Subject: Wafer robot for our inspection and sorting machines

We run inspection and sorting machines in four clean rooms and repair them ourselves. We need a three-axis robot that hangs in the machine's deck and carries wafers and masks between cassettes and stations. It must lift, turn and reach out in a straight line. With our sister plants, plan for 200 a year.

It drops through a 248 mm hole and is held by three M6 on a 313.7 mm circle. It may go 650 mm below the deck and weigh 32 kg, so that two fitters can lift it out. The lowest wafer plane may be 125 mm above the deck's surface.

It carries 1 kg, with wafers up to 200 mm. We need 290 mm of lift, 400 degrees of turn, and 480 mm from the centre line to the wafer's centre. Retracted and empty, it must turn inside a 480 mm circle. Speeds are 450 mm/s up and down, 360 degrees a second, and 1 m/s at the peak of a reach. The wafer's centre should repeat within 0.25 mm. Cassette slots are 6.35 mm apart, so whatever enters may be 4 mm thick. Our special grippers fit four M4 on 50.8 mm and two 3 mm pins 25 mm apart.

The room's air flows downward, and no dirt may rise to the wafer. Wafers must drain their charge through 1e6 to 1e9 ohm. We have 115 or 230 V, 400 W averaged over a cycle, and vacuum at 0.8 bar below atmosphere.

After a stop or power cut the wafer stays held and nothing sinks. At power-on the robot must know where it is without moving, as it may stand inside a cassette. Our fitters must be able to free the lift by hand.

This is an upper-middle product: downtime costs us more than the purchase. We expect a maker with machining, sheet metal and assembly of its own, and suppliers for castings, mouldings, profiles, circuit boards, coatings, grinding and drives.

# The design

**What the deck leaves me**

Everything below the deck has to pass a 248 mm hole. I make the body 235 mm across, which leaves 6.5 mm all round. The wafer plane may lie only 125 mm above the deck, so no drive can stand up there. A motor with its reducer is 93 mm high from cap to output. Under the arm it would use most of that height before any link is drawn. The shoulder drive therefore goes inside the column that rises through the deck.

**Reaching in a straight line**

The simplest reach is a slide. For the 480 mm asked, with the wafer's centre about 176 mm ahead of the wrist, its rail must itself extend some 300 mm, and it then sweeps a circle of about 600 mm. Two equal links fold back on themselves. At 182.9 mm each, the wrist reaches 365.8 mm. With the wafer's centre 176.5 mm ahead of the wrist, the total is 542 mm. Folded, the elbow's outside lies at 182.9 + 33.5 = 216.4 mm, a 433 mm circle.

The elbow must turn back twice as far as the shoulder turns, and the wrist once forward. A motor at the elbow would do it, but a reducer of the shoulder's size weighs 1 kg, as much as the payload, and its cables would flex in the arm. I use belts: 46 teeth fixed to the column drive 23 at the elbow, and 28 fixed to the inner link drive 56 at the wrist. The fork then stays radial by geometry.

The first belt is AT5, 14 mm wide. The 46-tooth pulley has a pitch radius of 36.6 mm, so the rated 16 N m pulls 16/0.0366 = 437 N. I estimate that its teeth bear 590 N. A blocked fork at the full 34 N m would give 929 N, so I limit the reach amplifier to 18 N m, or 492 N, and let it trip on following error. The second belt is AT3, 8 mm wide. Idlers on eccentrics tighten both.

The links are milled from 6061 billet, 32 and 25.5 mm high, with screwed lids. The elbow turns on two angular contact bearings. Their spacer is ground 0.015 mm shorter than the land in its own hub, so that the nut preloads them. The wrist has one crossed roller bearing.

**Two rotary drives of one size**

Even at the 480 mm asked, a planetary reducer with 5 arc minutes of play would let the wafer wander 0.7 mm, against 0.25 mm allowed. I choose a hollow strain wave unit, 50 to 1 and 16 N m, with a frameless 0.5 N m motor. Its own output bearing carries the load. At 360 degrees a second the motor runs at 3,000 rpm. With the arm out I estimate 0.4 kg m2, of which the payload is 1 × 0.542² = 0.29. The reducer's rated 16 N m then gives 40 rad/s², and full speed after 0.16 s. The motor goes a little over its rated torque for that time, since it also spins up its own rotor.

The turn covers 450 degrees, and a plain pin would stop it within one turn. A loose drag ring is taken along by the column's pin until it meets a fixed pin, 5 degrees beyond either end.

**Lift and frame**

A toothed belt could lift the carriage, but it drops the arm if it breaks. A 16 mm ball screw with 10 mm lead needs 2,700 rpm for 450 mm/s. The motor's 0.64 N m gives about 360 N at 90% efficiency, against roughly 100 N of moving weight. The brake sits on the screw itself, so it can still hold the arm after the motor's belt has broken: 1 N m × 2π/0.010 m = 628 N. While the lift runs, though, the brake is open and the motor's encoder would miss the break. A sensor on the screw must therefore close the brake as soon as screw and motor disagree; how far the arm drops until then has to be tested. The motor stands beside the screw, because the connector panel takes the place below it.

The heights add up from the bottom: 103 mm for motor, plate, buffer and overrun, 137.6 mm of carriage plate, 329.9 mm of stroke, and 18 mm for the upper buffer and overrun. That makes 588.5 mm.

The backbone is a 6063 extrusion. It forms the curved front, the screw's channel and the wings in one profile, and 200 a year use about 117 m of it. Welded plates would need the same milling afterwards and could warp. The seats for rails and bearing blocks are milled together. Two 15 mm rails with four blocks guide the carriage. The ball nut can float 0.4 mm each way until it is tightened on the screw's own line. Rolled 5052 covers close the body, each with twelve M4.

**Holding the wafer**

The fork is 7075, 3.3 mm thick over its land. Its suction groove has about 730 mm², so 0.08 N/mm² draws with 58 N. With a fluoroelastomer land at a friction of 0.5, 1 kg is held sideways by 0.5 × (58 + 10) = 34 N. Turning at full speed with the arm out asks 1 × 6.28² × 0.542 = 21 N. That leaves 27 N for acceleration, or 49 rad/s². The drive's peak could exceed this, so I cap the turn at 40 rad/s² in the controller. The valve holds the wafer when it has no current.

**Lines, air and stops**

The lift's lines are bonded into one flat cable, 5 mm thick, which rolls on a 40 mm radius. Four of them go on into the column and coil there to take up the turn. Only the vacuum tube and a bonding lead continue into the arm. The column is 90 mm in a 95 mm bore, and a fan draws air down through that open 2.5 mm gap. Bellows would flex close to the wafer.

All three axes have absolute encoders that count turns, kept alive by a cell. Two stop channels set the brake, ramp the axes down, and then remove the torque. A sunken button in the rear strip opens the brake while it is held.

**Building and repairing it**

Panel, rails, screw and carriage go into the spine first, then the base with the lift motor. The rotary drives are built on the bench, joined by the column and screwed to the carriage as one unit. The flange is lowered over it. Then come the arm from the shoulder outward, the fork, the tray of electrics, the covers, and the label beside the release button. The fork, its clamp and the outer belt are reached from above the deck. The inner belt needs the elbow taken apart, and the ground spacer must go back with its hub.

**Check against the request**

The model that follows does not yet have the sensor on the screw, which must be added before its release. The vacuum tank and its non-return valve are not drawn either, as they stand outside the robot; the parts list must still name them.

- Deck hole and screws: met, 235 mm through 248 mm, and three M6 on 313.7 mm. Depth below deck: met, 588.5 mm.
- Mass: the pieces and cables add up to about 30 kg, against 32 kg allowed; to be weighed.
- Lowest wafer plane: met, 110.8 mm.
- Lift, turn and reach: met, 329.9 mm, 450 degrees and 542 mm.
- Empty circle: met, 433 mm. With the wrist over the centre, a 200 mm wafer sweeps 2 × (176.5 + 100) = 553 mm; with the wrist drawn 65 mm further back, it stays inside the 433 mm.
- Speeds: motors and ratios allow all three. The reach peaks at 2.79 rad/s × 365.8 mm = 1.02 m/s near the folded position and falls as the arm extends. Loaded runs are to be tested.
- Payload of 1 kg: grip met on paper, with the capped acceleration; to be tested.
- Thickness in the cassette: met for wafers, 3.3 mm against 4 mm, as a 200 mm wafer of some 53 g bends the fork by only about 0.1 mm. With 1 kg I expect the tips to sag about 1.4 mm, so the fork takes up 3.3 + 1.4 = 4.7 mm: missed. This stays open: the fork needs a material at least twice as stiff as 7075, and I have to ask you how heavy the masks in your 6.35 mm slots are.
- Gripper pattern: met, the wrist flange has four M4 on 50.8 mm and two 3 mm pins 25 mm apart.
- Repeatability, cleanliness and the wafer's drain resistance: to be tested.
- Power: 115 or 230 V is met, by a selector on the panel. The average of 400 W is to be tested. All axes at full speed together draw about 10 A × 48 V = 480 W at their rated loads, and more at their peaks, for short times.
- Stop and power cut: lift and wafer are held, the latter as long as your vacuum lasts. A power cut may stop your pump too, and the thin tube to the fork stores too little vacuum to outlast even a small leak. A 2 litre tank with a non-return valve on its pump side therefore comes with the robot, for the hose ahead of it. A leak of 1 cm³ of free air a second would take 2000 × 0.3 / 1 = 600 s to bring it from 0.8 to 0.5 bar below atmosphere; how long the wafer really stays held has to be tested. The turn and reach have no brakes and can be pushed by hand once the torque is off.
- Position at power-on: met while the encoder cell is good. It belongs on the service list.
- Freeing the lift by hand: met by the button. Without mains it needs 24 V at the stop socket. If the motor's belt has broken, nothing slows the arm once the brake opens, so a label beside the button tells your fitters to prop the arm first.
- Holding the arm when the lift's belt breaks in a run: missed. I have yet to work out what the sensor reads on the screw and how finely, where it sits, and how its lead reaches the board that drives the brake.
- Cost: not costed.

design.py (build123d, millimetres) builds the pieces and their assembly, and ends with product, the parts list, where each made piece names the folder of its shop programs. Its other words: bodies: what moves as one, the first standing still; joins: how the copies of a body hold; joints: a tree, each at 0 in the pose drawn; stops: copies that meet at the end of a range; couples: gears, screws, belts and cables; followers: pushed along until they touch; cables: drawn only; order: each copy with the way it comes from, and how far; show: about six seconds of the product at work; stands: false if it is held, hung or bolted down; mounted: what a wall, door or bench holds; pushed: stays until it is moved on; yearly: how many are made in a year; spec: the ratings, loads, sizes and flows of such a product; turn: leaves its place by turning; drives: what moves each axis; tools: tool points with their payload; unit: two parts of one bought reducer or screw. Part 1 of 5:

FILE: design.py
"""Three-axis wafer handling robot, top mounted: lift (Z), turn (T) and a belt-coupled two-link arm (R) with a vacuum fork."""

import collections
import functools
import math

from build123d import *


# ---------------------------------------------------------------- axes and pose
STROKE = 329.9
TURN_RANGE, TURN_MIDDLE = 450, 90  # in mid range the fork points away from the panel
LINK = 182.9
LIFT, HEADING, FOLD = 6.5, -39.7, -2.6

# ---------------------------------------------------------------- body
BODY_D, BODY_H = 235, 588.5
BODY_R = BODY_D / 2
FLANGE_D, FLANGE_T, FLANGE_BORE, FLANGE_EDGE = 330, 15, 95, 1
DECK_PCD = 313.7  # three M6 into the machine's deck
BASE_T, BASE_LIP = 12, 4.5
COVER_T = 1.5
COVER_R = BODY_R - COVER_T
SEAM_AT, COVER_SCREWS_AT, FOOT_SCREW_AT = -48.7, -44.6, -38  # degrees from +x
REBATE_TO, REAR_SCREWS_AT, COVER_GAP = -35, 86, 0.15  # degrees
COVER_SCREW_Z = [160 + 100 * k for k in range(5)]
FOOT_SCREW_Z = 22
WINDOW_W, WINDOW_H = 130, 87.5  # the connector panel's window in the spine
WINDOW_R = 3.5  # its upper corners are round
FAN_AT, FAN_Z, FAN_WINDOW, GUARD_FACE = -5.4, 56, 64, 110.5
FAN_S, FAN_T, FAN_PITCH, FAN_BORE, GUARD_T = 60, 15, 50, 57, 3
BOSS = (78.5, -37)  # the two M8 that hold the flange on the spine's wings
SPINE_FACE, CHANNEL_W, CHANNEL_FLOOR = -84, 62, -100.5  # the spine's inside
BLOCK_SEAT, BLOCK_SEAT_W, BLOCK_SEAT_RUN = -101, 60, 8  # milled with the rail seats, and so far past each bearing block
WING_IN, WING_OUT, WING_END, BOSS_FACES = 76, 83, -28, (69, 85)
SPINE_DOWEL, SPINE_FEET = (45, -97), [(84, -71), BOSS]
STRIP_W, STRIP_FACE, STRIP_SCREW_Y = 30, 98, 106  # rear strip
RELEASE_Z, RELEASE_SEAT, RELEASE_WALL, RELEASE_ROOM, RELEASE_NOTCH = 510, 115, 4, 20, 16  # the brake release button, sunk in the rear strip
LABEL_W, LABEL_H, LABEL_T, LABEL_AT = 40, 20, 0.2, 73  # the warning beside it, on the right cover, and the angle of its middle
CORNER_W, CORNER_S, CORNER_UP, CORNER_IN = 42, 20, 15, 6.5  # corner block and the places of its screws

# ---------------------------------------------------------------- connector panel: x, z
PANEL_Y, PANEL_T, PANEL_W, PANEL_EAR = -98, 1.5, 127, 74.5
PANEL_Z0, PANEL_FOLD_Z, PANEL_Z1 = 0.5, 14, 83.5
PANEL_TOP = WINDOW_H - 0.5
EAR_X, EAR_Z, EAR_SEAT = 69.5, (28, 68.5), -89
PANEL_SCREWS = [(-36, 6), (36, 6)]
INLET, FUSE, ROCKER, EARTH = (42.5, 57.5), (25, 24), (0.5, 24), (48, 23.5)
SELECTOR, NETWORK, SIGNAL_PLUG, STOP_PLUG = (20.5, 61), (0.5, 47.5), (0.5, 66), (-24, 66)
NIPPLES, D_SOCKETS = [(-24, 20.5), (-24, 38.5)], [(-46, 29.5), (-46, 65.5)]
INLET_PITCH, SELECTOR_PITCH, D_PITCH = 40, 35, 25  # IEC 60320 C14 inlet; D-subminiature shell size E
INLET_CUT, ROCKER_CUT, SELECTOR_CUT, D_CUT = (20, 27.5), (19.2, 13), (7.5, 15), (9.6, 18.4)
NETWORK_CUT, SIGNAL_CUT, STOP_CUT = (18, 13.5), (19, 12), (18, 13)

# ---------------------------------------------------------------- lift; heights with the carriage lowered
OVERRUN, TRIP = 3, 1.5  # the buffers and the limit switches lie so far beyond each end of the stroke
SENSOR_L, SENSOR_GAP = 20, 0.5
MOTOR_Z, MOTOR_PLATE_T, MOTOR_PCD, MOTOR_SLIDE, BUFFER_H = 77, 8, 70, (-6, 2), 15
RAIL_X, RAIL_SEAT, RAIL_L, RAIL_Z, RAIL_PITCH, RAIL_HOLES = 50, -86, 480, 342, 60, 8
RAIL_W, BLOCK_H, BLOCK_PITCH, BLOCK_Z = 15, 28, 26, (136, 217)
PLATE_BACK, PLATE_T, PLATE_W = RAIL_SEAT + BLOCK_H, 12, 136
PLATE_Z0, PLATE_Z1 = MOTOR_Z + MOTOR_PLATE_T + BUFFER_H + OVERRUN, BODY_H - BUFFER_H - OVERRUN - STROKE
PLATE_FACE, BUFFER_Y = PLATE_BACK + PLATE_T, PLATE_BACK + 6.5
PLATE_NOTCH_W, PLATE_WEB = 62, (120, 193)
SCREW_Y, SCREW_Z, SCREW_L, LEAD = -78, 130, 413, 10
NUT_Z, NUT_PCD, NUT_HOLES = 157, 38, (0, 45, 135, 180, 225, 315)
NUT_FLANGE_T, NUT_FLOAT, NUT_RELIEF = 10, 0.4, (36, 20, 1)  # the nut may move so far each way; the pocket in the carriage plate that leaves its flange free
BRACKET_W, BRACKET_H, BRACKET_BORE, BRACKET_SCREW_X, BRACKET_SCREW_Z = 58, 30, 28 + 2 * NUT_FLOAT, 23.5, (165, 180)
LOWER_BLOCK_Z, UPPER_BLOCK_Z, BEARING_BLOCK_H, NUT_RECESS = 110, 533, 20, 10
BEARING_BLOCK_W, BEARING_BLOCK_X, BEARING_BLOCK_GRIP = 59, 22.5, 23
LOWER_SCREW_Z, UPPER_SCREW_Z, CAP_PITCH = 120, 539, (25, 26)
BRAKE_Z, BRAKE_D, BRAKE_H, BRAKE_PCD = UPPER_BLOCK_Z + BEARING_BLOCK_H, 56, 32, 48
PILLARS = [(x, y) for x in (-42, 42) for y in (-30, 28)]
LIFT_PULLEY_Z, LIFT_TEETH, LIFT_BELT_Z = 79.8, 30, 89.15
SWITCH_Z = (PLATE_Z0 - TRIP, 128, PLATE_Z1 + STROKE + TRIP)  # lower limit, home, upper limit

# ---------------------------------------------------------------- rotary drives, one size for turn and reach; heights from the gear's seat
TURN_Z, RATIO = 222, 50
GEAR_D, GEAR_BODY, GEAR_FLANGE, GEAR_PCD, GEAR_SCREWS = 84, 64, 7, 74, 12
GEAR_OUT, GEAR_OUT_D, GEAR_OUT_PCD, GEAR_IN, GEAR_IN_PCD, GEAR_BORE = 20, 54, 40, -35.5, 25.5, 19
GEAR_PILOT, GEAR_DOWEL, GEAR_DOWEL_D = 3, (23.5, 15), 3  # the output stands so far out of its housing; radius, angle and size of its dowel
STATOR_D, STATOR_Z, STATOR_H, ROTOR_BORE = 60, -51, 10, 33
HOUSING_H, CAP_T, CAP_D, CAP_PCD = 68, 5, 80, 70
CAP_Z = -HOUSING_H - CAP_T
SLEEVE_END, RING_Z, READER_Z, READER_R, READER_AT, READER_SCREW_AT = -59, -61.5, -65.5, 24, -90, 28
GLANDS_AT, GLAND_THREAD, GLAND_H = {"encoder": 65, "motor": 115}, 8, 14  # each lead leaves the cap through a gland, on the reader's circle
CAP_SEAT, LINER_BORE, LINER_TONGUE = STATOR_D - 1.6, 13.5, 10
TUBE_D, TUBE_BORE, TUBE_FLANGE, TUBE_FLANGE_T, TUBE_PCD, TUBE_SCREWS, TUBE_PIN_D = 17, 9, 34, 5, 26, 6, 4
TURN_HOUSING_R, EAR_W, EAR_T, HOUSING_SCREW_X, HOUSING_SCREW_Z, HOUSING_DOWEL_Z = 46, 118, 12, 52, (166, 214), 190
STOP_PIN_D, STOP_PIN_IN, STOP_OVERRUN = 5, 9, 5  # both rotary axes meet their stops 5 degrees beyond their ranges
STOP_SLEEVE_BORE, STOP_SLEEVE_D, STOP_SLEEVE_L = 4.5, 9, 5  # the polyurethane buffer on each stop pin, before it is stretched on
STOP_PIN_R, FIXED_PIN_D, FIXED_PIN_R, FIXED_PIN_AT = 37.3, 4, 44.5, -45
DRAG_BORE, DRAG_H, DRAG_LUG_R, DRAG_LUG_W, DRAG_LUG_Z = 84.5, 19, 34, 8, 12  # the drag ring lets the axis pass one full turn
REACH_PIN_R, SECTOR_W, SECTOR_H, SECTOR_SINK, SECTOR_HOLES = 35.5, 9, 15, 7, slice(7, 12)  # the reach stop shares five of the gear's screws

# ---------------------------------------------------------------- the rotary drives' connectors; heights from the gears' seats
HOUSINGS = {"Carriage": (26, 13.5), "Carriage signal": (25, 7), "Motor": (13.5, 13.5), "Encoder": (13, 7)}  # cut-outs for 2 x 4 and 2 x 2 ways at 6.2, and 2 x 8 and 2 x 4 at 3
SOCKET_REAR, SOCKET_NOSE, SOCKET_MOUTH, PLUG_L = 18, 13.5, 10, 13
HARNESS_X, HARNESS_Y, HARNESS_Z = {"Carriage": -60, "Carriage signal": -76}, -10, -33  # the sockets on the carriage, and the top of their shelf
HARNESS_W, HARNESS_END, HARNESS_SCREW_Z, HARNESS_SCREW_PITCH = 31, -82.5, -10, 16
HANGER_L, HANGER_R, HANGER_BACK, HANGER_LEG, HANGER_LEG_W = 50, 38, -10, 35, 24  # the bracket that hangs under the reach drive
CLIP_X, CLIP_DROP, CLIP_D, CLIP_W, CLIP_ARM = -4, 62, 11.6, 9, 11  # the P-clip on its leg
GROMMET_HOLE, GROMMET_BORE, GROMMET_LIP = 12, 9, 1.5

# ---------------------------------------------------------------- column and arm
COLUMN_D = 90
COLUMN_BORE, COLUMN_SEAT, COLUMN_SCREWS = 82, 84.5, 6
FOOT_Z, FOOT_SPIGOT, FOOT_FLOOR, FOOT_BORE, FOOT_SCREWS_Z, REACH_SCREWS_Z = 25, 16, 26, 66, 33, -56  # from the gears' seats
ARM_TOP = BODY_H + 105  # lowered
INNER_H, OUTER_H, LINK_GAP, SHOULDER_R, LINK_R, LINK_EDGE = 32, 25.5, 2.5, 46.5, 33.5, 0.7
INNER_Z = ARM_TOP - OUTER_H - LINK_GAP - INNER_H
OUTER_Z = INNER_H + LINK_GAP  # above the inner link's underside
HUB_BOSS, HUB_BOSS_D, HUB_PILOT, FOOT_BOSS = 5, 60, 2.5, 2  # the bosses of link and column foot that take the gears' outputs
REACH_Z = INNER_Z - HUB_BOSS + HUB_PILOT - GEAR_OUT
COLUMN_Z, COLUMN_TOP = TURN_Z + FOOT_Z, INNER_Z - 1
LID_T, LID_RIM, LID_SCREW_IN, WALL, POCKET_R = 1.5, 1.5, 5.3, 3.5, 3.2
INNER_LID_X, OUTER_LID_X = (62, 140), (22, 76, 132)
INNER_FLOOR, OUTER_FLOOR, TUBE_SLOT = 2.5, 2, 8
SHOULDER_ROOM, HUB_SCREW_SEAT = 38.5, 3.5
INNER_PAD, POST_Z, POST_FLANGE, POST_PCD = 9, 6, 42, 32
HUB_D, HUB_SPIGOT, HUB_PCD, HUB_TOP, OUTER_PAD = 46, 31, 39, 39, 6.5
WRIST_POST_Z, WRIST_POST_FLANGE, WRIST_POST_PCD, WRIST_BEARING_Z = 5.5, 34, 27, 12.5
FLATS, NUT_THREAD, NUT_D, NUT_H, TAPER = 14.5, 14, 20, 3, 0.1  # the fixed pulleys' seats and nuts
WRIST_THREAD, WRIST_BORE, BELL_MOUTH, ELBOW_PRELOAD = (19, 0.5), 12, 3, 0.015
WRIST_BUSH, ELBOW_BUSH = (10, WRIST_BORE, 25, 18), (8, 10, 10, 15)  # bore, outside, length and flange of the plastic bushes in which the tube twists
Belt = collections.namedtuple("Belt", "pitch width pitch_line back tooth gap_r")  # tooth: half its outline, along the belt and outward from the pitch line
INNER_BELT = Belt(5, 14, 0.61, 0.89, [(0.95, -1.81), (1.36, -1.57), (1.81, -0.61)], 1.52)  # AT5
OUTER_BELT = Belt(3, 8, 0.2, 0.6, [(0.5, -1.3), (0.87, -1.04), (1.265, -0.2)], 1.02)  # AT3
LIFT_BELT = Belt(3, 9, 0.38, 0.8, [(0.35, -1.5), (0.78, -1.05), (0.95, -0.35)], 1)  # HTD 3M
SHOULDER_TEETH, ELBOW_TEETH, POST_TEETH, WRIST_TEETH, INNER_BELT_TEETH, OUTER_BELT_TEETH = 46, 23, 28, 56, 113, 167
INNER_TEETH_Z, INNER_FACE, OUTER_TEETH_Z, OUTER_FACE, SHOULDER_WEB = 11.5, 14.6, 7.5, 9, 20
ROLLER_D, ROLLER_H, ROLLER_BOSS_D, ROLLER_BOSS_Z, IDLER_D = 50, 15, 20, 12.3, 26  # the belts' back-side idlers: AT5 high-flex needs 50, AT3 needs 20
ECCENTRIC, IDLER_COLLAR, ECCENTRIC_H, INNER_IDLER_X, OUTER_IDLER_X = 2.5, 1.5, 11.8, 95, 104
INNER_SADDLE, OUTER_SADDLE, COUPLER_L = (128, 12), (78, 7), 18  # where the tube is held on the links' floors
INNER_TAG, OUTER_TAG, FORK_TAG = (LINK - 22, 12), (17, 10), (-16, 0)  # the screws of the bonding lead

# ---------------------------------------------------------------- wrist and fork; x ahead of the wrist, z from the wrist face
WRIST_FACE = OUTER_H + LINK_GAP
FACE_D, FACE_T, FACE_SLOT_PCD, FACE_SLOT_SWING = 58, 5.5, 44, 3
FACE_SEAT, FACE_RECESS, FACE_WASHER = -3.2, 6.3, (2.7, 6, 0.5)  # an ISO 7089 washer lies under each screw in the slots
FACE_M4_PCD, FACE_M3_PCD, FACE_PINS, FACE_BORE = 50.8, 35.3, 25, 16
HOOD_R, HOOD_H, HOOD_KNEE, HOOD_NOSE, NOSE_W, NOSE_H = 32.5, 22.5, 31, 55, 54, 10
HOOD_WALL, HOOD_SCREWS_AT, HOOD_SCREW_Z = 3, (155, 205), 5.75
FORK_W, FORK_SPAN, FORK_GAP, FORK_L = 51, 62, 45, 201
FORK_STEP, FORK_WAIST, FORK_FLARE, WAFER_X, PORT_X = 66, 125, 163, 176.5, 137
FORK_T, BLADE_T, LAND_T, LAND_W, GROOVE_FLOOR, GROOVE_W, PORT_W = 3.5, 3, 3.3, 8, 2.7, 5.5, 4
FOIL_T, FOIL_W, FEED_X = 0.5, 12, 25.5
CLAMP_T, CLAMP_BLOCK, CLAMP_BLOCK_H, BARB_Z = 4.5, (18, 33), 11, 10

# ---------------------------------------------------------------- electrics
SHEET_T = 2
TRAY_W, TRAY_Z0, TRAY_Z1, WING_Z0, WING_FRONT = 124, 14, 550, 160, 8
TRAY_FACE = STRIP_FACE - SHEET_T
TRAY_SCREW_Z = (140, 420, 535)
SUPPLY_48, SUPPLY_24 = (215, 115, 150, 50, 41), (99, 82, 74, 62, 30)  # length, width, the pitches of the holes, and height
SUPPLY_48_Z, SUPPLY_24_Z, TERMINAL_PITCH = 280, 66, 9.5
TERMINALS = {SUPPLY_48: ("spare plus", "second plus", "plus", "minus", "second minus", "spare minus", "earth", "neutral", "line", "115 V link", "115 V return"),
             SUPPLY_24: ("line", "neutral", "earth", "minus", "plus")}
AMPLIFIER_Y, AMPLIFIER_Z, AMPLIFIER_PITCH = 43, (222, 352, 482), 103
AMPLIFIER = (110, 62, 24)
AMPLIFIER_ROWS = {"power": -6, "bus": 4, "stop": 14}  # each goes in below and out above
AMPLIFIER_PLUGS = {"motor": (34, -26), "encoder": (34, -16), "resistor": (0, -6)} | {f"{row} {way}": (x, y) for row, y in AMPLIFIER_ROWS.items() for way, x in (("in", -40), ("out", 40))}
BATTERY_AT, BATTERY, BATTERY_PITCH = (50, 520), (54, 18, 17), 62
RESISTOR_AT, RESISTOR_HOLES, RESISTOR_L, RESISTOR_AXIS = (-35, 490), (18.3, 19.8), 51, 7
SPINE_EARTH, BASE_EARTH = (BOSS[0], WING_END, 19), (75, -10, BASE_T)
BOARD_L, BOARD_W, BOARD_T, BOARD_HOLES, BOARD_Y, STANDOFF_H = 150, 66, 1.6, (142, 58), 43, 6
IO_BOARD_Z, CONTROL_BOARD_Z = 245, 415
IO_PLUGS = {"24 V in": (-64, 12), "drives": (-64, -8), "pendant stop": (-58, 27), "stop": (-37.5, 27), "fan": (-20.5, 27), "valve": (-10, 27), "brake": (1, 27), "lower limit": (12, 27),
            "home": (24, 27), "upper limit": (36, 27), "user": (53, 27), "wafer": (-16, 16), "battery": (56, -26), "release": (39, -26), "link": (68, 0)}
CONTROL_PLUGS = {"link": (-68, 0), "host": (-50, 27), "pendant": (-30, 27), "network": (-8, 27), "bus": (50, 27)}
FILTER_AT, FILTER_PITCH = (64, 44), 52
MANIFOLD_AT, MANIFOLD, PORT_PITCH, MANIFOLD_PITCH, VALVE_PITCH, PORT_Z, SENSOR_PORT_Y = (-80, 24), (36, 32, 14), 9, 26, 28, 6, -9.5
COMB_X, COMB_Y, COMB_Z, COMB_H, COMB_SCREW_Y, COMB_SINK = (-107, -BOSS_FACES[1]), (-42, 9), 305, 20, -35.5, 11
STRAP_W, STRAP_T, STRAP_PITCH, CABLE_SQUEEZE = 10, 4, 31, 0.3
LOOP = {"bond": (-21, 2), "vacuum": (-18.5, 3), "reach motor": (-14.5, 5), "reach encoder": (-10, 4), "turn motor": (-5.5, 5), "turn encoder": (-1, 4)}  # y and diameter of the lines in the lift's flat cable
LOOP_Y, LOOP_W, LOOP_T = -10.5, 23, 5  # its middle, width and thickness
LOOP_R = 8 * LOOP_T  # for continuous flexing
LOOP_X = [COMB_X[0] + (LOOP_T - CABLE_SQUEEZE) / 2 + dx for dx in (0, 2 * LOOP_R)]  # its fixed and its moving leg
ANCHOR_X, ANCHOR_T, ANCHOR_Z, ANCHOR_H, ANCHOR_SCREW_Z = COMB_X[0] + 2 * LOOP_R, 13, 117, 22, (125.5, 134)  # the clamp of the moving leg, with the carriage lowered
LOOP_Z = ANCHOR_Z - OVERRUN / 2  # the middle of the bend
SPINE_TAG = (COMB_X[1], COMB_SCREW_Y, COMB_Z + COMB_H + 10)
FILTER, TAB_L, TERMINAL_H, BARB_L = (30, 42, 24), 8, 9, 7

# ---------------------------------------------------------------- metric threads: pitch, tap drill, clearance hole, cap head, hexagon key
THREAD = {2: (0.4, 1.6, 2.4, 3.8, 1.5), 2.5: (0.45, 2.05, 2.9, 4.5, 2), 3: (0.5, 2.5, 3.4, 5.5, 2.5), 4: (0.7, 3.3, 4.5, 7, 3),
          5: (0.8, 4.2, 5.5, 8.5, 4), 6: (1, 5, 6.6, 10, 5), 8: (1.25, 6.8, 9, 13, 6)}
SUNK_HEAD = 2.24  # ISO 10642, times the thread
SEAT_FIT = 0.008  # a ball bearing's tight ring: k5 on a shaft, M6 in a housing
PINCH = 0.1  # a cap or flange stands so far off its housing, and so bears on the bearing's ring
FIT, CLINCH_HOLE = 0.02, 4.2  # a pressed or sliding fit is reamed so much under or over size; the hole for a self-clinching M3
PIN_SLIDE = 0.6  # beside a close pilot, a pin sits in a radial slot that is so much longer than wide
EDGE_BREAK, BRUSHED_EDGE = 0.4, 0.2  # on cut edges that a hand meets; those of the covers are brushed off before anodising

UP, DOWN = (Align.CENTER, Align.CENTER, Align.MIN), (Align.CENTER, Align.CENTER, Align.MAX)
X, Y, Z = Vector(1, 0, 0), Vector(0, 1, 0), Vector(0, 0, 1)


# ================================================================ features
def polar(r, angle):
    return r * math.cos(math.radians(angle)), r * math.sin(math.radians(angle))


def both(x, *rest):
    """A place and its mirror image across the middle."""
    return [(-x, *rest), (x, *rest)]


def facing(way, points):
    """Places on a face whose outside lies toward way."""
    return [Location(Plane(origin=p, z_dir=way)) for p in points]


def circle_of(pcd, count, z, way=Z, start=0):
    return facing(way, [(*polar(pcd / 2, start + 360 * k / count), z) for k in range(count)])


def radial(r, angle, z):
    """A place on a cylinder: z outward, y upward."""
    return Location(Plane(origin=(*polar(r, angle), z), x_dir=(*polar(1, angle + 90), 0), z_dir=(*polar(1, angle), 0)))


def drilled(places, d, depth):
    with Locations(*places):
        Cylinder(d / 2, depth, align=DOWN, mode=Mode.SUBTRACT)


def tapped(places, m, reach):
    """Blind threads for screws that reach so far in."""
    pitch, drill = THREAD[m][:2]
    drilled(places, m, reach + 2 * pitch)
    drilled(places, drill, reach + 4 * pitch)


def cleared(places, m, depth):
    drilled(places, THREAD[m][2], depth)


def counterbored(places, m, depth, sink):
    drilled(places, math.ceil(THREAD[m][3] * 2 + 1) / 2 + (m > 4) / 2, sink)
    cleared(places, m, depth)


def cone(places, d):
    """A countersink of 90 degrees, d across at the face."""
    with Locations(*[p * Location((0, 0, 0.5 - d / 2), 90) for p in places]):
        Cone(0.5, d / 2 + 0.3, d / 2 - 0.2, align=UP, mode=Mode.SUBTRACT)


def countersunk(places, m, depth, hole=None):
    drilled(places, hole or THREAD[m][2], depth)
    cone(places, SUNK_HEAD * m)


def pin_slot(place, d, z0, z1):
    """The pin clocks the piece by the slot's flanks, and leaves the centring to the pilot. place: radius and angle."""
    with BuildSketch(Plane.XY.offset(z0)) as slot:
        with Locations(polar(*place)):
            SlotCenterToCenter(PIN_SLIDE, d + FIT, rotation=place[1])
    extrude(slot.sketch, z1 - z0, mode=Mode.SUBTRACT)


def half_section(outside, inside=(), edge=0.4):
    """A turned piece's half section, from steps (diameter, from z, to z) that rise along the axis; a taper has two diameters. Outside corners are chamfered."""
    inside = inside or [(0, outside[0][1], outside[-1][2])]
    outer, inner = [[(d / 2, z) for across, *ends in steps for d, z in zip(across if isinstance(across, tuple) else (across, across), ends)] for steps in (outside, inside)]
    corners, points = list(dict.fromkeys(outer + inner[::-1])), []
    for a, b, c in zip(corners[-1:] + corners, corners, corners[1:] + corners[:1]):
        back, on = Vector(a) - Vector(b), Vector(c) - Vector(b)
        size = min(edge, 0.45 * back.length, 0.45 * on.length)
        square = on.normalized().cross(back.normalized()).Z > 0.9
        points += [Vector(b) + back.normalized() * size, Vector(b) + on.normalized() * size] if b[0] and size > 0.15 and square else [Vector(b)]
    with BuildSketch(Plane.XZ) as section:
        Polygon(*[(p.X, p.Y) for p in points], align=None)
    return section.sketch


def sharp(sketch):
    """The vertices at which an outline turns a corner toward its own side."""
    found = []
    for face in sketch.faces():
        for v in face.vertices():
            ways = [e.tangent_at(0) if (e @ 0 - Vector(v)).length < 1e-4 else -e.tangent_at(1) for e in face.edges() if not e.is_closed and min((e @ t - Vector(v)).length for t in (0, 1)) < 1e-4]
            if len(ways) == 2 and ways[0].dot(ways[1]) > -0.995 and face.is_inside(Vector(v) + (ways[0] + ways[1]).normalized() * 0.1):
                found.append(v)
    return found


def folded(corners, t):
    """The side view of a bent sheet: its middle line turns square at the corners, with an inside radius of t."""
    with BuildSketch() as side:
        with BuildLine():
            FilletPolyline(*corners, radius=1.5 * t)
            offset(amount=t / 2, side=Side.BOTH, kind=Kind.ARC)
        make_face()
        for end, before in ((corners[0], corners[1]), (corners[-1], corners[-2])):
            with Locations(Location(end, math.degrees(math.atan2(end[1] - before[1], end[0] - before[0])))):
                Rectangle(t, 2 * t, align=(Align.MIN, Align.CENTER), mode=Mode.SUBTRACT)
    return side.sketch


# ================================================================ belts
def pitch_r(teeth, belt):
    return teeth * belt.pitch / math.tau


def belt_path(wheels):
    """A belt anticlockwise round wheels (x, y, pitch radius; negative for an idler on its back): for each wheel, where the belt arrives, how far it wraps, and the run that follows."""
    runs = []
    for (x0, y0, r0), (x1, y1, r1) in zip(wheels, wheels[1:] + wheels[:1]):
        far = math.hypot(x1 - x0, y1 - y0)
        runs.append((math.atan2(y1 - y0, x1 - x0) - math.asin((r1 - r0) / far) - math.pi / 2, math.sqrt(far**2 - (r1 - r0) ** 2)))
    return [(before[0], math.copysign((math.copysign(1, w[2]) * (after[0] - before[0])) % math.tau, w[2]), after[1]) for w, before, after in zip(wheels, runs[-1:] + runs, runs)]


def belt_point(wheels, s, out=0):
    """The point s along the pitch line and out from it toward the belt's back."""
    for (x, y, r), (start, wrap, run) in zip(wheels * 2, belt_path(wheels) * 2):
        if s <= r * wrap + run:
            a, on = start + min(s, r * wrap) / r, max(s - r * wrap, 0)
            return x + (r + out) * math.cos(a) - on * math.sin(a), y + (r + out) * math.sin(a) + on * math.cos(a)
        s -= r * wrap + run


def tensioned(belt, teeth, first, second, idler_x, idler_d):
    """A link's two pulleys, by their teeth, and the idler pushed in until it takes up the belt's slack."""
    r0, r1 = pitch_r(first, belt), pitch_r(second, belt)
    near, far = 0, -(r0 + r1 + idler_d) / 2
    for _ in range(30):
        wheels = [(0, 0, r0), (idler_x, (near + far) / 2, -idler_d / 2 - belt.back), (LINK, 0, r1)]
        path = belt_path(wheels)
        too_long = abs(path[1][1]) < math.pi and sum(w[2] * wrap + run for w, (_, wrap, run) in zip(wheels, path)) > teeth * belt.pitch
        near, far = (wheels[1][1], far) if too_long else (near, wheels[1][1])
    return wheels


def groove_at(wheels, k, belt):
    """The angle on wheel k at which a tooth of the belt lies."""
    path = belt_path(wheels)
    before = sum(w[2] * wrap + run for w, (_, wrap, run) in zip(wheels[:k], path))
    return math.degrees(path[k][0] + (-before % belt.pitch) / wheels[k][2])


def toothed_belt(wheels, teeth, belt):
    with BuildPart() as loop:
        with BuildSketch():
            with BuildLine():
                s = 0
                for (_, _, r), (_, wrap, run) in zip(wheels, belt_path(wheels)):
                    ThreePointArc(*[belt_point(wheels, s + r * wrap * t, belt.back) for t in (0, 0.5, 1)])
                    Line(belt_point(wheels, s + r * wrap, belt.back), belt_point(wheels, s := s + r * wrap + run, belt.back))
            make_face()
            outline = [(-u, h) for u, h in belt.tooth[::-1]] + belt.tooth
            Polygon(*[belt_point(wheels, (k * belt.pitch + u) % s, h) for k in range(teeth) for u, h in outline], align=None, mode=Mode.SUBTRACT)
        extrude(amount=belt.width)
    return loop.part


def tip_d(teeth, belt):
    return 2 * (pitch_r(teeth, belt) - belt.pitch_line)


def grooves(teeth, belt, z, start):
    """A pulley's zero-backlash gaps, as a sketch at height z: both flanks of the belt's tooth bear, and the round bottom clears its tip."""
    r = pitch_r(teeth, belt)
    deep, root = [Vector(polar(r + h, math.degrees(u / r))) for u, h in belt.tooth[1:]]
    flank = (root - deep).normalized()
    mouth, apex = root + flank * belt.pitch / 10, deep - flank * deep.Y / flank.Y
    with BuildSketch() as gap:
        Polygon((mouth.X, mouth.Y), (apex.X, 0), (mouth.X, -mouth.Y), align=None)
        fillet(gap.vertices().sort_by(Axis.X)[0], belt.gap_r)
    with BuildSketch(Plane.XY.offset(z)) as gaps:
        with PolarLocations(0, teeth, start):
            add(gap.sketch)
    return gaps.sketch


INNER_WHEELS = tensioned(INNER_BELT, INNER_BELT_TEETH, SHOULDER_TEETH, ELBOW_TEETH, INNER_IDLER_X, ROLLER_D)
OUTER_WHEELS = tensioned(OUTER_BELT, OUTER_BELT_TEETH, POST_TEETH, WRIST_TEETH, OUTER_IDLER_X, IDLER_D)
LIFT_WHEELS = [(0, y, pitch_r(LIFT_TEETH, LIFT_BELT)) for y in (0, SCREW_Y)]
SHOULDER_ANGLE, ELBOW_ANGLE, WRIST_ANGLE = FOLD - 90, 180 - 2 * FOLD, FOLD - 90  # each link on the one before
SHOULDER_GROOVE, ELBOW_GROOVE = groove_at(INNER_WHEELS, 0, INNER_BELT) + SHOULDER_ANGLE, groove_at(INNER_WHEELS, 2, INNER_BELT) - ELBOW_ANGLE
POST_GROOVE, WRIST_GROOVE = groove_at(OUTER_WHEELS, 0, OUTER_BELT) + ELBOW_ANGLE, groove_at(OUTER_WHEELS, 2, OUTER_BELT) - WRIST_ANGLE


# ================================================================ body
COVER_SCREWS = [(COVER_SCREWS_AT, z) for z in COVER_SCREW_Z] + [(FOOT_SCREW_AT, FOOT_SCREW_Z)]
REAR_SCREWS = [(REAR_SCREWS_AT, z) for z in [FOOT_SCREW_Z, *COVER_SCREW_Z]]
RAIL_SCREWS = [(x, RAIL_Z + RAIL_PITCH * (k - (RAIL_HOLES - 1) / 2)) for x in (-RAIL_X, RAIL_X) for k in range(RAIL_HOLES)]
BASE_SCREWS = [p for foot in SPINE_FEET for p in both(*foot)]
CORNER_Y, CORNER_Z = STRIP_FACE - CORNER_S / 2, BODY_H - CORNER_S / 2
FAN_FRAME = Rot(0, 0, FAN_AT)
FAN_BACK = GUARD_FACE - GUARD_T - FAN_T
FAN_FEET = [(FAN_BACK + 9, y) for y in (-8, 18)]


def round_the_body(screws, r, sides=(1, -1)):
    return [radial(r, angle if side > 0 else 180 - angle, z) for side in sides for angle, z in screws]


def comb_screws(x):
    return facing(-X, [(x, COMB_SCREW_Y, COMB_Z + dz) for dz in (5, COMB_H - 5)])


def release_at(y):
    return facing(Y, [(0, y, RELEASE_Z)])


def cover_threads(screws):
    """The heads sink through the thin cover into the frame."""
    tapped(round_the_body(screws, COVER_R + 0.2), 4, 6.7)
    cone(round_the_body(screws, COVER_R), 6.4)


def make_flange():
    with BuildPart() as flange:
        Cylinder(FLANGE_D / 2, FLANGE_T, align=UP)
        chamfer(flange.edges().filter_by(GeomType.CIRCLE), FLANGE_EDGE)
        Hole(FLANGE_BORE / 2)
        counterbored(circle_of(DECK_PCD, 3, FLANGE_T, start=90), 6, FLANGE_T, 7)
        counterbored(facing(Z, both(*BOSS, FLANGE_T)), 8, FLANGE_T, 10)
        chamfer([edge for wire in flange.faces().sort_by(Axis.Z)[-1].inner_wires() for edge in wire.edges()], EDGE_BREAK)
        cone(facing(-Z, [(0, 0, 0)]), FLANGE_BORE + 2 * EDGE_BREAK)
        cone(circle_of(DECK_PCD, 3, 0, -Z, 90), THREAD[6][2] + 2 * EDGE_BREAK)
        drilled(facing(-Z, both(*SPINE_DOWEL, 0)), 6 + FIT, 9)  # dowels
        tapped(facing(-Z, both(CORNER_UP, CORNER_Y, 0)), 5, 8)  # corner block
    return flange.part


def spine_section():
    """The extrusion: a curved front with a rebate for each cover, a channel for the ball screw, and two wings."""
    boss_in, boss_out = BOSS_FACES
    with BuildSketch() as section:
        with BuildLine():
            RadiusArc((0, -BODY_R), polar(BODY_R, SEAM_AT), -BODY_R)
            Line(polar(BODY_R, SEAM_AT), polar(COVER_R, SEAM_AT))
            RadiusArc(polar(COVER_R, SEAM_AT), polar(COVER_R, REBATE_TO), -COVER_R)
            FilletPolyline(polar(COVER_R, REBATE_TO), (90, -61), (WING_OUT, -59), (WING_OUT, -46), (boss_out, -43), (boss_out, WING_END), (boss_in, WING_END), (boss_in, -43),
                           (WING_IN, -47), (WING_IN, SPINE_FACE), (CHANNEL_W / 2, SPINE_FACE), (CHANNEL_W / 2, CHANNEL_FLOOR), (0, CHANNEL_FLOOR), radius=1)
            Line((0, CHANNEL_FLOOR), (0, -BODY_R))
        make_face()
        chamfer(section.vertices().sort_by_distance((*polar(BODY_R, SEAM_AT), 0))[0], EDGE_BREAK)
        mirror(about=Plane.YZ)
    return section.sketch


def make_spine():
    """Both ends are milled, as are the seats of rails and bearing blocks, so that the flange lies square to the lift."""
    with BuildPart() as spine:
        extrude(spine_section().moved(Pos(0, 0, BASE_LIP)), BODY_H - BASE_LIP, Z)
        with BuildSketch(Plane.XZ) as window:
            Rectangle(WINDOW_W, WINDOW_H, align=(Align.CENTER, Align.MIN))
            fillet(window.vertices().group_by(Axis.Y)[-1], WINDOW_R)
        extrude(amount=BODY_R + 1, mode=Mode.SUBTRACT)
        chamfer([edge for edge in spine.edges(Select.LAST) if all(math.hypot(v.X, v.Y) > BODY_R - 0.01 and abs(v.X) < WINDOW_W / 2 + 0.01 and v.Z < WINDOW_H + 0.01 for v in edge.vertices())], EDGE_BREAK)
        with BuildSketch(Plane.XZ.offset(-RAIL_SEAT)):  # rail seats, open at the top, each with a shoulder on its outer side
            with Locations(*both(RAIL_X - 1, RAIL_Z - RAIL_L / 2 - 7)):
                RectangleRounded(RAIL_W + 2, BODY_H, 6.5, align=(Align.CENTER, Align.MIN))
        extrude(amount=RAIL_SEAT - SPINE_FACE, mode=Mode.SUBTRACT)
        with BuildSketch(Plane.XZ.offset(-BLOCK_SEAT)):  # the bearing blocks' seats, the upper one open at the top
            for z, length in ((LOWER_BLOCK_Z, BEARING_BLOCK_H), (UPPER_BLOCK_Z, BODY_H - UPPER_BLOCK_Z)):
                with Locations((0, z - BLOCK_SEAT_RUN)):
                    RectangleRounded(BLOCK_SEAT_W, length + 2 * BLOCK_SEAT_RUN, 6.5, align=(Align.CENTER, Align.MIN))
        extrude(amount=BLOCK_SEAT - CHANNEL_FLOOR, mode=Mode.SUBTRACT)
        with BuildSketch(Plane.XZ.offset(-SCREW_Y + BRAKE_D / 2 + 1)):  # room for the brake
            with Locations((0, BRAKE_Z - 3)):
                RectangleRounded(46, 60, 6.5, align=(Align.CENTER, Align.MIN))
        extrude(amount=-10, mode=Mode.SUBTRACT)
        tapped(facing(Y, [(x, RAIL_SEAT, z) for x, z in RAIL_SCREWS]), 4, 6.5)
        tapped(facing(Y, both(BEARING_BLOCK_X, BLOCK_SEAT, LOWER_SCREW_Z) + both(BEARING_BLOCK_X, BLOCK_SEAT, UPPER_SCREW_Z)), 5, 7)
        tapped(comb_screws(COMB_X[1]), 4, 9)
        tapped(facing(Y, [SPINE_EARTH]), 4, 6.5)
        tapped(facing(-X, [SPINE_TAG]), 4, 7.7)
        counterbored(facing(-Y, [p for z in EAR_Z for p in both(EAR_X, EAR_SEAT - 10, z)]), 3, SPINE_FACE - EAR_SEAT + 10, 10)
        cover_threads(COVER_SCREWS)
        drilled(facing(X, [(WING_OUT, BUFFER_Y, z) for z in SWITCH_Z]), 5, WING_OUT - WING_IN)  # M5 x 0.5 for the lift's switches
        tapped(facing(Z, both(*BOSS, BODY_H)), 8, 15)
        drilled(facing(Z, both(*SPINE_DOWEL, BODY_H)), 6 - FIT, 8)
        tapped(facing(-Z, [(*p, BASE_LIP) for p in BASE_SCREWS]), 4, 7.5)
    return spine.part


def strip_section():
    with BuildSketch() as section:
        Circle(COVER_R)
        with Locations((0, STRIP_FACE)):
            Rectangle(STRIP_W, BODY_R, align=(Align.CENTER, Align.MIN), mode=Mode.INTERSECT)
        fillet(section.vertices(), 1)
    return section.sketch


def make_rear_strip():
    with BuildPart() as strip:
        extrude(strip_section().moved(Pos(0, 0, BASE_T)), BODY_H - BASE_T, Z)
        cover_threads(REAR_SCREWS)
        tapped(facing(-Y, [(0, STRIP_FACE, z) for z in TRAY_SCREW_Z]), 4, 6)
        counterbored(facing(Y, both(CORNER_IN, COVER_R, CORNER_Z)), 5, COVER_R - STRIP_FACE, 6)
        tapped(facing(-Z, [(0, STRIP_SCREW_Y, BASE_T)]), 5, 8)
        drilled(release_at(COVER_R), 14.5, COVER_R - RELEASE_SEAT)
        drilled(release_at(COVER_R), 12.2, COVER_R - STRIP_FACE)
        drilled(release_at(RELEASE_SEAT - RELEASE_WALL), RELEASE_ROOM, RELEASE_SEAT - RELEASE_WALL - STRIP_FACE)
    return strip.part


def make_corner_block():
    with BuildPart() as block:
        with BuildSketch():
            RectangleRounded(CORNER_W, CORNER_S, 2)
        extrude(amount=-CORNER_S)
        counterbored(facing(-Z, both(CORNER_UP, 0, -CORNER_S)), 5, CORNER_S, 3)
        tapped(facing(Y, both(CORNER_IN, CORNER_S / 2, -CORNER_S / 2)), 5, 8)
    return block.part


def make_base_plate():
    front = PANEL_Y + PANEL_T
    with BuildPart() as base:
        with BuildSketch():
            Circle(BODY_R)
            with Locations((0, front)):
                Rectangle(BODY_D, BODY_D, align=(Align.CENTER, Align.MIN), mode=Mode.INTERSECT)
        extrude(amount=BASE_LIP)
        chamfer(base.edges().group_by(Axis.Z)[0] + base.edges().group_by(Axis.Z)[-1].filter_by(GeomType.CIRCLE), EDGE_BREAK)
        with BuildSketch() as deck:  # it stands inside the covers and between the spine's legs
            Circle(COVER_R - 0.1)
            with Locations((0, front)):
                Rectangle(BODY_D, BODY_D, align=(Align.CENTER, Align.MIN), mode=Mode.INTERSECT)
            with Locations(*both(PANEL_W / 2 + 40, WING_END + 1.5)):
                RectangleRounded(80, 100, 6.5, align=(Align.CENTER, Align.MAX), mode=Mode.SUBTRACT)
        extrude(amount=BASE_T)
        with BuildSketch(Plane.XY.offset(BASE_T)):  # pockets under the lift motor, the panel's wiring and the supplies
            RectangleRounded(68, 76, 9)
            with Locations((0, -62)):
                RectangleRounded(110, 36, 9)
            with Locations((0, 68)):
                RectangleRounded(92, 46, 9)
        extrude(amount=BASE_LIP - BASE_T, mode=Mode.SUBTRACT)
        countersunk(facing(-Z, [(*p, 0) for p in BASE_SCREWS]), 4, BASE_LIP)
        countersunk(facing(-Z, [(0, STRIP_SCREW_Y, 0)]), 5, BASE_T)
        drilled(facing(Z, [(*p, BASE_T) for p in PILLARS]), 5, BASE_T)
        tapped(facing(Z, [BASE_EARTH]), 4, 6.5)
        drilled([FAN_FRAME * p for p in facing(Z, [(*p, BASE_T) for p in FAN_FEET])], 4, BASE_T)
        drilled(facing(Z, [(FILTER_AT[0], FILTER_AT[1] + dy / 2, BASE_T) for dy in (-FILTER_PITCH, FILTER_PITCH)]), 4, BASE_T)
        drilled(facing(Z, [(MANIFOLD_AT[0] + dx, MANIFOLD_AT[1] + 10, BASE_T) for dx, in both(MANIFOLD_PITCH / 2)]), 4, BASE_T)
        tapped(facing(-Y, [(x, front, z) for x, z in PANEL_SCREWS]), 3, 6.5)
    return base.part


COVER_FROM, COVER_TO, COVER_Z0, COVER_Z1, COVER_HOLE = SEAM_AT + 2 * COVER_GAP, 90 - COVER_GAP, BASE_LIP + 0.3, BODY_H - 0.3, 7


def cover(side, fan_window=False):
    """A rolled sheet from the spine's rebate to the middle of the rear strip. Its wide holes let the heads sink on into the frame."""
    start, spread = COVER_FROM if side > 0 else 180 - COVER_TO, math.degrees(FAN_WINDOW / BODY_R)
    with BuildPart() as sheet:
        with BuildSketch(Plane.XZ.rotated((0, 0, start))):
            with Locations((COVER_R, COVER_Z0)):
                Rectangle(COVER_T, COVER_Z1 - COVER_Z0, align=Align.MIN)
        revolve(axis=Axis.Z, revolution_arc=COVER_TO - COVER_FROM)
        drilled(release_at(BODY_R), RELEASE_NOTCH, 2 * COVER_T)
        if fan_window:
            with BuildSketch(Plane.XZ.rotated((0, 0, FAN_AT - spread / 2))):
                with Locations((BODY_R, FAN_Z)):
                    Rectangle(10, FAN_WINDOW)
            revolve(axis=Axis.Z, revolution_arc=spread, mode=Mode.SUBTRACT)
        chamfer(sheet.faces().sort_by(SortBy.AREA)[-2:].edges(), BRUSHED_EDGE)
        countersunk(round_the_body(COVER_SCREWS + REAR_SCREWS, BODY_R, [side]), 4, 2 * COVER_T, COVER_HOLE)
    return sheet.part


def make_left_cover():
    return cover(-1)


def make_right_cover():
    return cover(1, fan_window=True)


def on_panel(x, z, out=0, turn=0):
    return Location(Plane(origin=(x, PANEL_Y - out, z), x_dir=X, z_dir=-Y)) * Rot(0, 0, turn)


def pair(at, pitch, out=0):
    """The two screws of a part that stands upright on the panel."""
    return [on_panel(at[0], at[1] + dz / 2, out) for dz in (-pitch, pitch)]


def panel_side():
    x, y0, y1 = PANEL_W / 2 - PANEL_T / 2, PANEL_Y + PANEL_T / 2, SPINE_FACE + PANEL_T / 2
    return [(-PANEL_EAR, y1), (-x, y1), (-x, y0), (x, y0), (x, y1), (PANEL_EAR, y1)]


def make_panel():
    with BuildPart() as panel:
        extrude(folded(panel_side(), PANEL_T).moved(Pos(0, 0, PANEL_FOLD_Z)), PANEL_Z1 - PANEL_FOLD_Z, Z)
        with Locations((0, PANEL_Y + PANEL_T / 2, PANEL_Z0)):
            Box(PANEL_W - 4 * PANEL_T - 1, PANEL_T, PANEL_TOP - PANEL_Z0, align=UP)
        with BuildSketch(Plane(on_panel(0, 0))):
            for at, cut in ((INLET, INLET_CUT), (ROCKER, ROCKER_CUT), (SELECTOR, SELECTOR_CUT), (NETWORK, NETWORK_CUT), (SIGNAL_PLUG, SIGNAL_CUT), (STOP_PLUG, STOP_CUT)):
                with Locations(at):
                    RectangleRounded(*cut, 0.4)
            with Locations(*D_SOCKETS):
                RectangleRounded(*D_CUT, 2)
        extrude(amount=-PANEL_T, mode=Mode.SUBTRACT)
        drilled([on_panel(*FUSE)], 12.5, PANEL_T)
        cleared([on_panel(*p) for p in NIPPLES], 5, PANEL_T)
        cleared([on_panel(*EARTH)], 4, PANEL_T)
        cleared([on_panel(*p) for p in PANEL_SCREWS] + pair(INLET, INLET_PITCH) + pair(SELECTOR, SELECTOR_PITCH) + [p for at in D_SOCKETS for p in pair(at, D_PITCH)], 3, PANEL_T)
        drilled(facing(-Y, [p for z in EAR_Z for p in both(EAR_X, SPINE_FACE, z)]), CLINCH_HOLE, PANEL_T)
    return panel.part


def tray_side():
    x, y = TRAY_W / 2 - SHEET_T / 2, STRIP_FACE - SHEET_T / 2
    return [(-x, WING_FRONT), (-x, y), (x, y), (x, WING_FRONT)]


def supply_holes(supply, z, y):
    return facing(Y, [p for dz in (-supply[2], supply[2]) for p in both(supply[3] / 2, y, z + dz / 2)])


def amplifier_holes(out=0):
    return facing(-X, [(-TRAY_W / 2 - out, AMPLIFIER_Y, z + dz / 2) for z in AMPLIFIER_Z for dz in (-AMPLIFIER_PITCH, AMPLIFIER_PITCH)])


def board_holes(out=0):
    return facing(X, [(TRAY_W / 2 + out, BOARD_Y + dy / 2, z + dz / 2) for z in (IO_BOARD_Z, CONTROL_BOARD_Z) for dz in (-BOARD_HOLES[0], BOARD_HOLES[0]) for dy in (-BOARD_HOLES[1], BOARD_HOLES[1])])


def resistor_holes(y):
    return facing(-Y, [(RESISTOR_AT[0] - side * RESISTOR_HOLES[1] / 2, y, RESISTOR_AT[1] + side * RESISTOR_HOLES[0] / 2) for side in (-1, 1)])


def battery_holes(out=0):
    return facing(X, [(TRAY_W / 2 + out, BATTERY_AT[0] + dy / 2, BATTERY_AT[1]) for dy in (-BATTERY_PITCH, BATTERY_PITCH)])


def make_tray():
    with BuildPart() as tray:
        extrude(folded(tray_side(), SHEET_T).moved(Pos(0, 0, WING_Z0)), TRAY_Z1 - WING_Z0, Z)
        with Locations((0, STRIP_FACE - SHEET_T / 2, TRAY_Z0)):
            Box(SUPPLY_24[1] + 6, SHEET_T, WING_Z0 - TRAY_Z0, align=UP)
        cleared(supply_holes(SUPPLY_48, SUPPLY_48_Z, STRIP_FACE) + facing(Y, [(0, STRIP_FACE, z) for z in TRAY_SCREW_Z]), 4, SHEET_T)
        cleared(supply_holes(SUPPLY_24, SUPPLY_24_Z, STRIP_FACE), 3, SHEET_T)
        drilled(release_at(STRIP_FACE), RELEASE_NOTCH, SHEET_T)
        drilled(amplifier_holes() + board_holes() + resistor_holes(TRAY_FACE) + battery_holes(), CLINCH_HOLE, SHEET_T)
    return tray.part


def fan_bracket_side():
    return [(FAN_BACK - SHEET_T / 2, FAN_Z + FAN_S / 2 + 1), (FAN_BACK - SHEET_T / 2, BASE_T + SHEET_T / 2), (GUARD_FACE - 2, BASE_T + SHEET_T / 2)]


def fan_holes(r):
    return facing(X, [(r, dy / 2, FAN_Z + dz / 2) for dy in (-FAN_PITCH, FAN_PITCH) for dz in (-FAN_PITCH, FAN_PITCH)])


def make_fan_bracket():
    with BuildPart() as bracket:
        extrude(Plane.XZ * folded(fan_bracket_side(), SHEET_T), FAN_S / 2 + 1, both=True)
        drilled(facing(X, [(FAN_BACK, 0, FAN_Z)]), FAN_BORE, SHEET_T)
        drilled(fan_holes(FAN_BACK), CLINCH_HOLE, SHEET_T)
        cleared(facing(Z, [(*p, BASE_T + SHEET_T) for p in FAN_FEET]), 4, SHEET_T)
    return bracket.part


SENSOR_PORT = facing(-X, [(-MANIFOLD[0] / 2, SENSOR_PORT_Y, PORT_Z)])

def make_manifold():
    """Three ports on the front, each with a riser to the valve: fork, vacuum, vent. The wafer sensor looks into the first from the side"""
    length, width, height = MANIFOLD
    with BuildPart() as block:
        with BuildSketch():
            RectangleRounded(length, width, 2)
        extrude(amount=height)
        ports = facing(-Y, [(k * PORT_PITCH, -width / 2, PORT_Z) for k in (-1, 0, 1)])
        tapped(ports, 3, 3)
        drilled(ports, THREAD[3][1], width / 2 - 3)
        drilled(facing(Z, [(k * PORT_PITCH, -5, height) for k in (-1, 0, 1)]), 2.5, height - PORT_Z)
        tapped(SENSOR_PORT, 3, 3)
        drilled(SENSOR_PORT, THREAD[3][1], length / 2 - PORT_PITCH)
        tapped(facing(Z, both(VALVE_PITCH / 2, -5, height)), 3, 5)
        cleared(facing(Z, both(MANIFOLD_PITCH / 2, 10, height)), 4, height)
    return block.part


def strap_screws(x, z):
    return facing(-X, [(x, LOOP_Y + dy / 2, z) for dy in (-STRAP_PITCH, STRAP_PITCH)])


COMB_STRAP, ANCHOR_STRAP = (COMB_X[0], COMB_Z + COMB_H / 2), (ANCHOR_X, ANCHOR_Z + STRAP_W / 2)


def cable_seat(strap, thickness, y0, z0, height):
    """The lift's flat cable is laid into its outer face, and a strap squeezes it."""
    with BuildPart() as seat:
        with BuildSketch(Plane.YZ.offset(strap[0])):
            with Locations((y0, z0)):
                RectangleRounded(COMB_Y[1] - y0, height, 1, align=Align.MIN)
        extrude(amount=thickness)
        with Locations((strap[0], LOOP_Y, z0)):
            Box(2 * (LOOP_T - CABLE_SQUEEZE), LOOP_W + 0.4, height, align=UP, mode=Mode.SUBTRACT)
        tapped(strap_screws(*strap), 3, 6)
    return seat.part


def make_cable_comb():
    thickness = COMB_X[1] - COMB_X[0]
    with BuildPart() as comb:
        add(cable_seat(COMB_STRAP, thickness, COMB_Y[0], COMB_Z, COMB_H))
        counterbored(comb_screws(COMB_X[0]), 4, thickness, COMB_SINK)
    return comb.part


def anchor_screws(y):
    return facing(-Y, [(ANCHOR_X + ANCHOR_T / 2, y, z) for z in ANCHOR_SCREW_Z])


def make_cable_anchor():
    with BuildPart() as anchor:
        add(cable_seat(ANCHOR_STRAP, ANCHOR_T, PLATE_FACE, ANCHOR_Z, ANCHOR_H))
        tapped(anchor_screws(PLATE_FACE), 3, 7.5)
    return anchor.part


def make_cable_strap():
    with BuildPart() as strap:
        with BuildSketch():
            RectangleRounded(STRAP_W, STRAP_PITCH + 9, 2)
        extrude(amount=STRAP_T)
        countersunk(facing(Z, [(0, y / 2, STRAP_T) for y in (-STRAP_PITCH, STRAP_PITCH)]), 3, STRAP_T)
    return strap.part


def bare_board():
    with BuildPart() as board:
        with BuildSketch():
            RectangleRounded(BOARD_L, BOARD_W, 2)
            with GridLocations(*BOARD_HOLES, 2, 2):
                Circle(1.6, mode=Mode.SUBTRACT)
        extrude(amount=BOARD_T)
    return board.part


def make_io_board():
    return bare_board()


def make_control_board():
    return bare_board()


# ================================================================ lift
FLOOR_Y = BLOCK_SEAT - SCREW_Y  # the bearing blocks' seats, from the ball screw's axis
CAP_SCREWS = [(x / 2, y / 2) for x in (-CAP_PITCH[0], CAP_PITCH[0]) for y in (-CAP_PITCH[1], CAP_PITCH[1])]
BLOCK_SCREWS = [(x + dx / 2, z + dz / 2) for x in (-RAIL_X, RAIL_X) for z in BLOCK_Z for dx in (-BLOCK_PITCH, BLOCK_PITCH) for dz in (-BLOCK_PITCH, BLOCK_PITCH)]
BRACKET_SCREWS = [p for z in BRACKET_SCREW_Z for p in both(BRACKET_SCREW_X, z)]
HOUSING_SCREWS = [p for z in HOUSING_SCREW_Z for p in both(HOUSING_SCREW_X, z)]
MOTOR_SCREWS = [polar(MOTOR_PCD / 2, 45 + 90 * k) for k in range(4)]


def bearing_block(front, screw_z, height):
    with BuildPart() as block:
        with BuildSketch():
            with Locations((0, FLOOR_Y)):
                RectangleRounded(BEARING_BLOCK_W, front - FLOOR_Y, 2, align=(Align.CENTER, Align.MIN))
        extrude(amount=height)
        counterbored(facing(Y, both(BEARING_BLOCK_X, front, screw_z)), 5, front - FLOOR_Y, front - FLOOR_Y - BEARING_BLOCK_GRIP)
    return block.part


def make_lower_bearing_block():
    height = BEARING_BLOCK_H - PINCH
    with BuildPart() as block:
        add(bearing_block(18, LOWER_SCREW_Z - LOWER_BLOCK_Z, height))
        top = facing(Z, [(0, 0, height)])
        drilled(top, 28, 16 - PINCH)  # two bearings 7001, back to back
        drilled(top, 24, height)
        cone(top, 28.8)
        tapped(facing(Z, [(*p, height) for p in CAP_SCREWS]), 3, 5)
    return block.part


def make_bearing_cap():
    with BuildPart() as cap:
        with BuildSketch():
            RectangleRounded(CAP_PITCH[0] + 10, CAP_PITCH[1] + 10, 3)
            Circle(12, mode=Mode.SUBTRACT)
        extrude(amount=3)
        countersunk(facing(Z, [(*p, 3) for p in CAP_SCREWS]), 3, 3)
    return cap.part


def make_upper_bearing_block():
    with BuildPart() as block:
        add(bearing_block(BRAKE_D / 2, UPPER_SCREW_Z - UPPER_BLOCK_Z, BEARING_BLOCK_H))
        top = facing(Z, [(0, 0, BEARING_BLOCK_H)])
        drilled(top, 26 + FIT, BEARING_BLOCK_H)  # bearing 6000, free to slide
        cone(top, 26.8)
        drilled(facing(-Z, [(0, 0, 0)]), 30, NUT_RECESS)  # the nut's nose comes up into it
        tapped(circle_of(BRAKE_PCD, 3, BEARING_BLOCK_H, start=90), 3, 5)
    return block.part


def make_screw_spacer():
    with BuildPart() as spacer:
        revolve(half_section([(16.5, 0, 5)], [(12.1, 0, 5)], 0.3), Axis.Z)
    return spacer.part


def nut_screws(z):
    return facing(Z, [(*polar(NUT_PCD / 2, a), z) for a in NUT_HOLES])


def make_nut_bracket():
    """The nut floats in its bore and finds the screw's line; its screws are tightened from above, once the carriage is on the rails"""
    front = PLATE_BACK - SCREW_Y
    with BuildPart() as bracket:
        with BuildSketch():
            with Locations((0, front)):
                RectangleRounded(BRACKET_W, 2 * front + 1, 2, align=(Align.CENTER, Align.MAX))
        extrude(amount=BRACKET_H)
        drilled(facing(-Z, [(0, 0, 0)]), BRACKET_BORE, BRACKET_H)
        cone(facing(-Z, [(0, 0, 0)]), BRACKET_BORE + 0.8)
        drilled(nut_screws(BRACKET_H), 5 + 2 * NUT_FLOAT, BRACKET_H)
        tapped(facing(Y, [(x, front, z - NUT_Z) for x, z in BRACKET_SCREWS]), 5, 9.5)
    return bracket.part


def make_carriage_plate():
    """Notched above to pass the brake, and below to pass the belt"""
    with BuildPart() as plate:
        with BuildSketch(Plane.XZ.offset(-PLATE_FACE)):
            with Locations((0, PLATE_Z0)):
                RectangleRounded(PLATE_W, PLATE_Z1 - PLATE_Z0, 2, align=(Align.CENTER, Align.MIN))
            with Locations((0, PLATE_WEB[0] - 40), (0, PLATE_WEB[1] + 40)):
                RectangleRounded(PLATE_NOTCH_W, 80, 7, mode=Mode.SUBTRACT)
        extrude(amount=PLATE_T)
        with BuildSketch(Plane.XZ.offset(-PLATE_BACK)):
            with Locations((0, NUT_Z - NUT_FLANGE_T / 2)):
                RectangleRounded(*NUT_RELIEF[:2], 4)
        extrude(amount=-NUT_RELIEF[2], mode=Mode.SUBTRACT)
        counterbored(anchor_screws(PLATE_BACK), 3, PLATE_T, 3.5)
        front = lambda points: facing(Y, [(x, PLATE_FACE, z) for x, z in points])
        counterbored(front(BLOCK_SCREWS), 4, PLATE_T, 4.5)
        counterbored(front(BRACKET_SCREWS), 5, PLATE_T, 5.5)
        drilled(front(HOUSING_SCREWS), 6, PLATE_T)
        drilled(front(both(HOUSING_SCREW_X, HOUSING_DOWEL_Z)), 5 - FIT, 8)
        tapped(facing(Z, both(RAIL_X, BUFFER_Y, PLATE_Z1)), 4, 10)
    return plate.part


def make_motor_plate():
    """The lift motor slides in its slots: out to tighten the belt, in to let it over the pulleys' flanges"""
    slide, middle = MOTOR_SLIDE[1] - MOTOR_SLIDE[0], sum(MOTOR_SLIDE) / 2
    with BuildPart() as plate:
        with BuildSketch():
            with Locations((0, BUFFER_Y - 8)):
                RectangleRounded(2 * RAIL_X + 16, 98, 6, align=(Align.CENTER, Align.MIN))
            with Locations((0, middle)):
                SlotCenterToCenter(slide, 50.2, rotation=90, mode=Mode.SUBTRACT)
                with Locations(*MOTOR_SCREWS):
                    SlotCenterToCenter(slide, THREAD[4][2], rotation=90, mode=Mode.SUBTRACT)
            with Locations((-31.5, LOOP_Y)):  # the flat cable's bend dips into this notch
                RectangleRounded(LOOP_R, LOOP_W + 5, 4, align=(Align.MAX, Align.CENTER), mode=Mode.SUBTRACT)
        extrude(amount=MOTOR_PLATE_T)
        cleared(facing(Z, [(*p, MOTOR_PLATE_T) for p in PILLARS]), 5, MOTOR_PLATE_T)
        drilled(facing(Z, both(RAIL_X, BUFFER_Y, MOTOR_PLATE_T)), 4, MOTOR_PLATE_T)
    return plate.part


# ================================================================ rotary drives and column
DRIVE_BORE = [(CAP_SEAT, -HOUSING_H, STATOR_Z), (STATOR_D + 0.05, STATOR_Z, -30), (GEAR_BODY + 0.03, -30, 0)]  # the seats of cap, stator and gear
SPIGOT_D = COLUMN_SEAT - 0.05
READER_SCREWS, READER_TURN = [polar(READER_R, a) for a in (-READER_SCREW_AT, READER_SCREW_AT)], Rot(0, 0, READER_AT)
GLANDS, HANGERS = {use: polar(READER_R, a) for use, a in GLANDS_AT.items()}, both(READER_R, 0)
HARNESS_SCREWS = facing(-X, [(-TURN_HOUSING_R, HARNESS_Y + dy / 2, HARNESS_SCREW_Z) for dy in (-HARNESS_SCREW_PITCH, HARNESS_SCREW_PITCH)])
TUBE_PIN_AT = (TUBE_PCD / 2, 180 / TUBE_SCREWS)
TUBE_PIN, OUTPUT_DOWEL = polar(*TUBE_PIN_AT), polar(*GEAR_DOWEL)


def column_screws(r, z):
    return [radial(r, 30 + 360 * k / COLUMN_SCREWS, z) for k in range(COLUMN_SCREWS)]
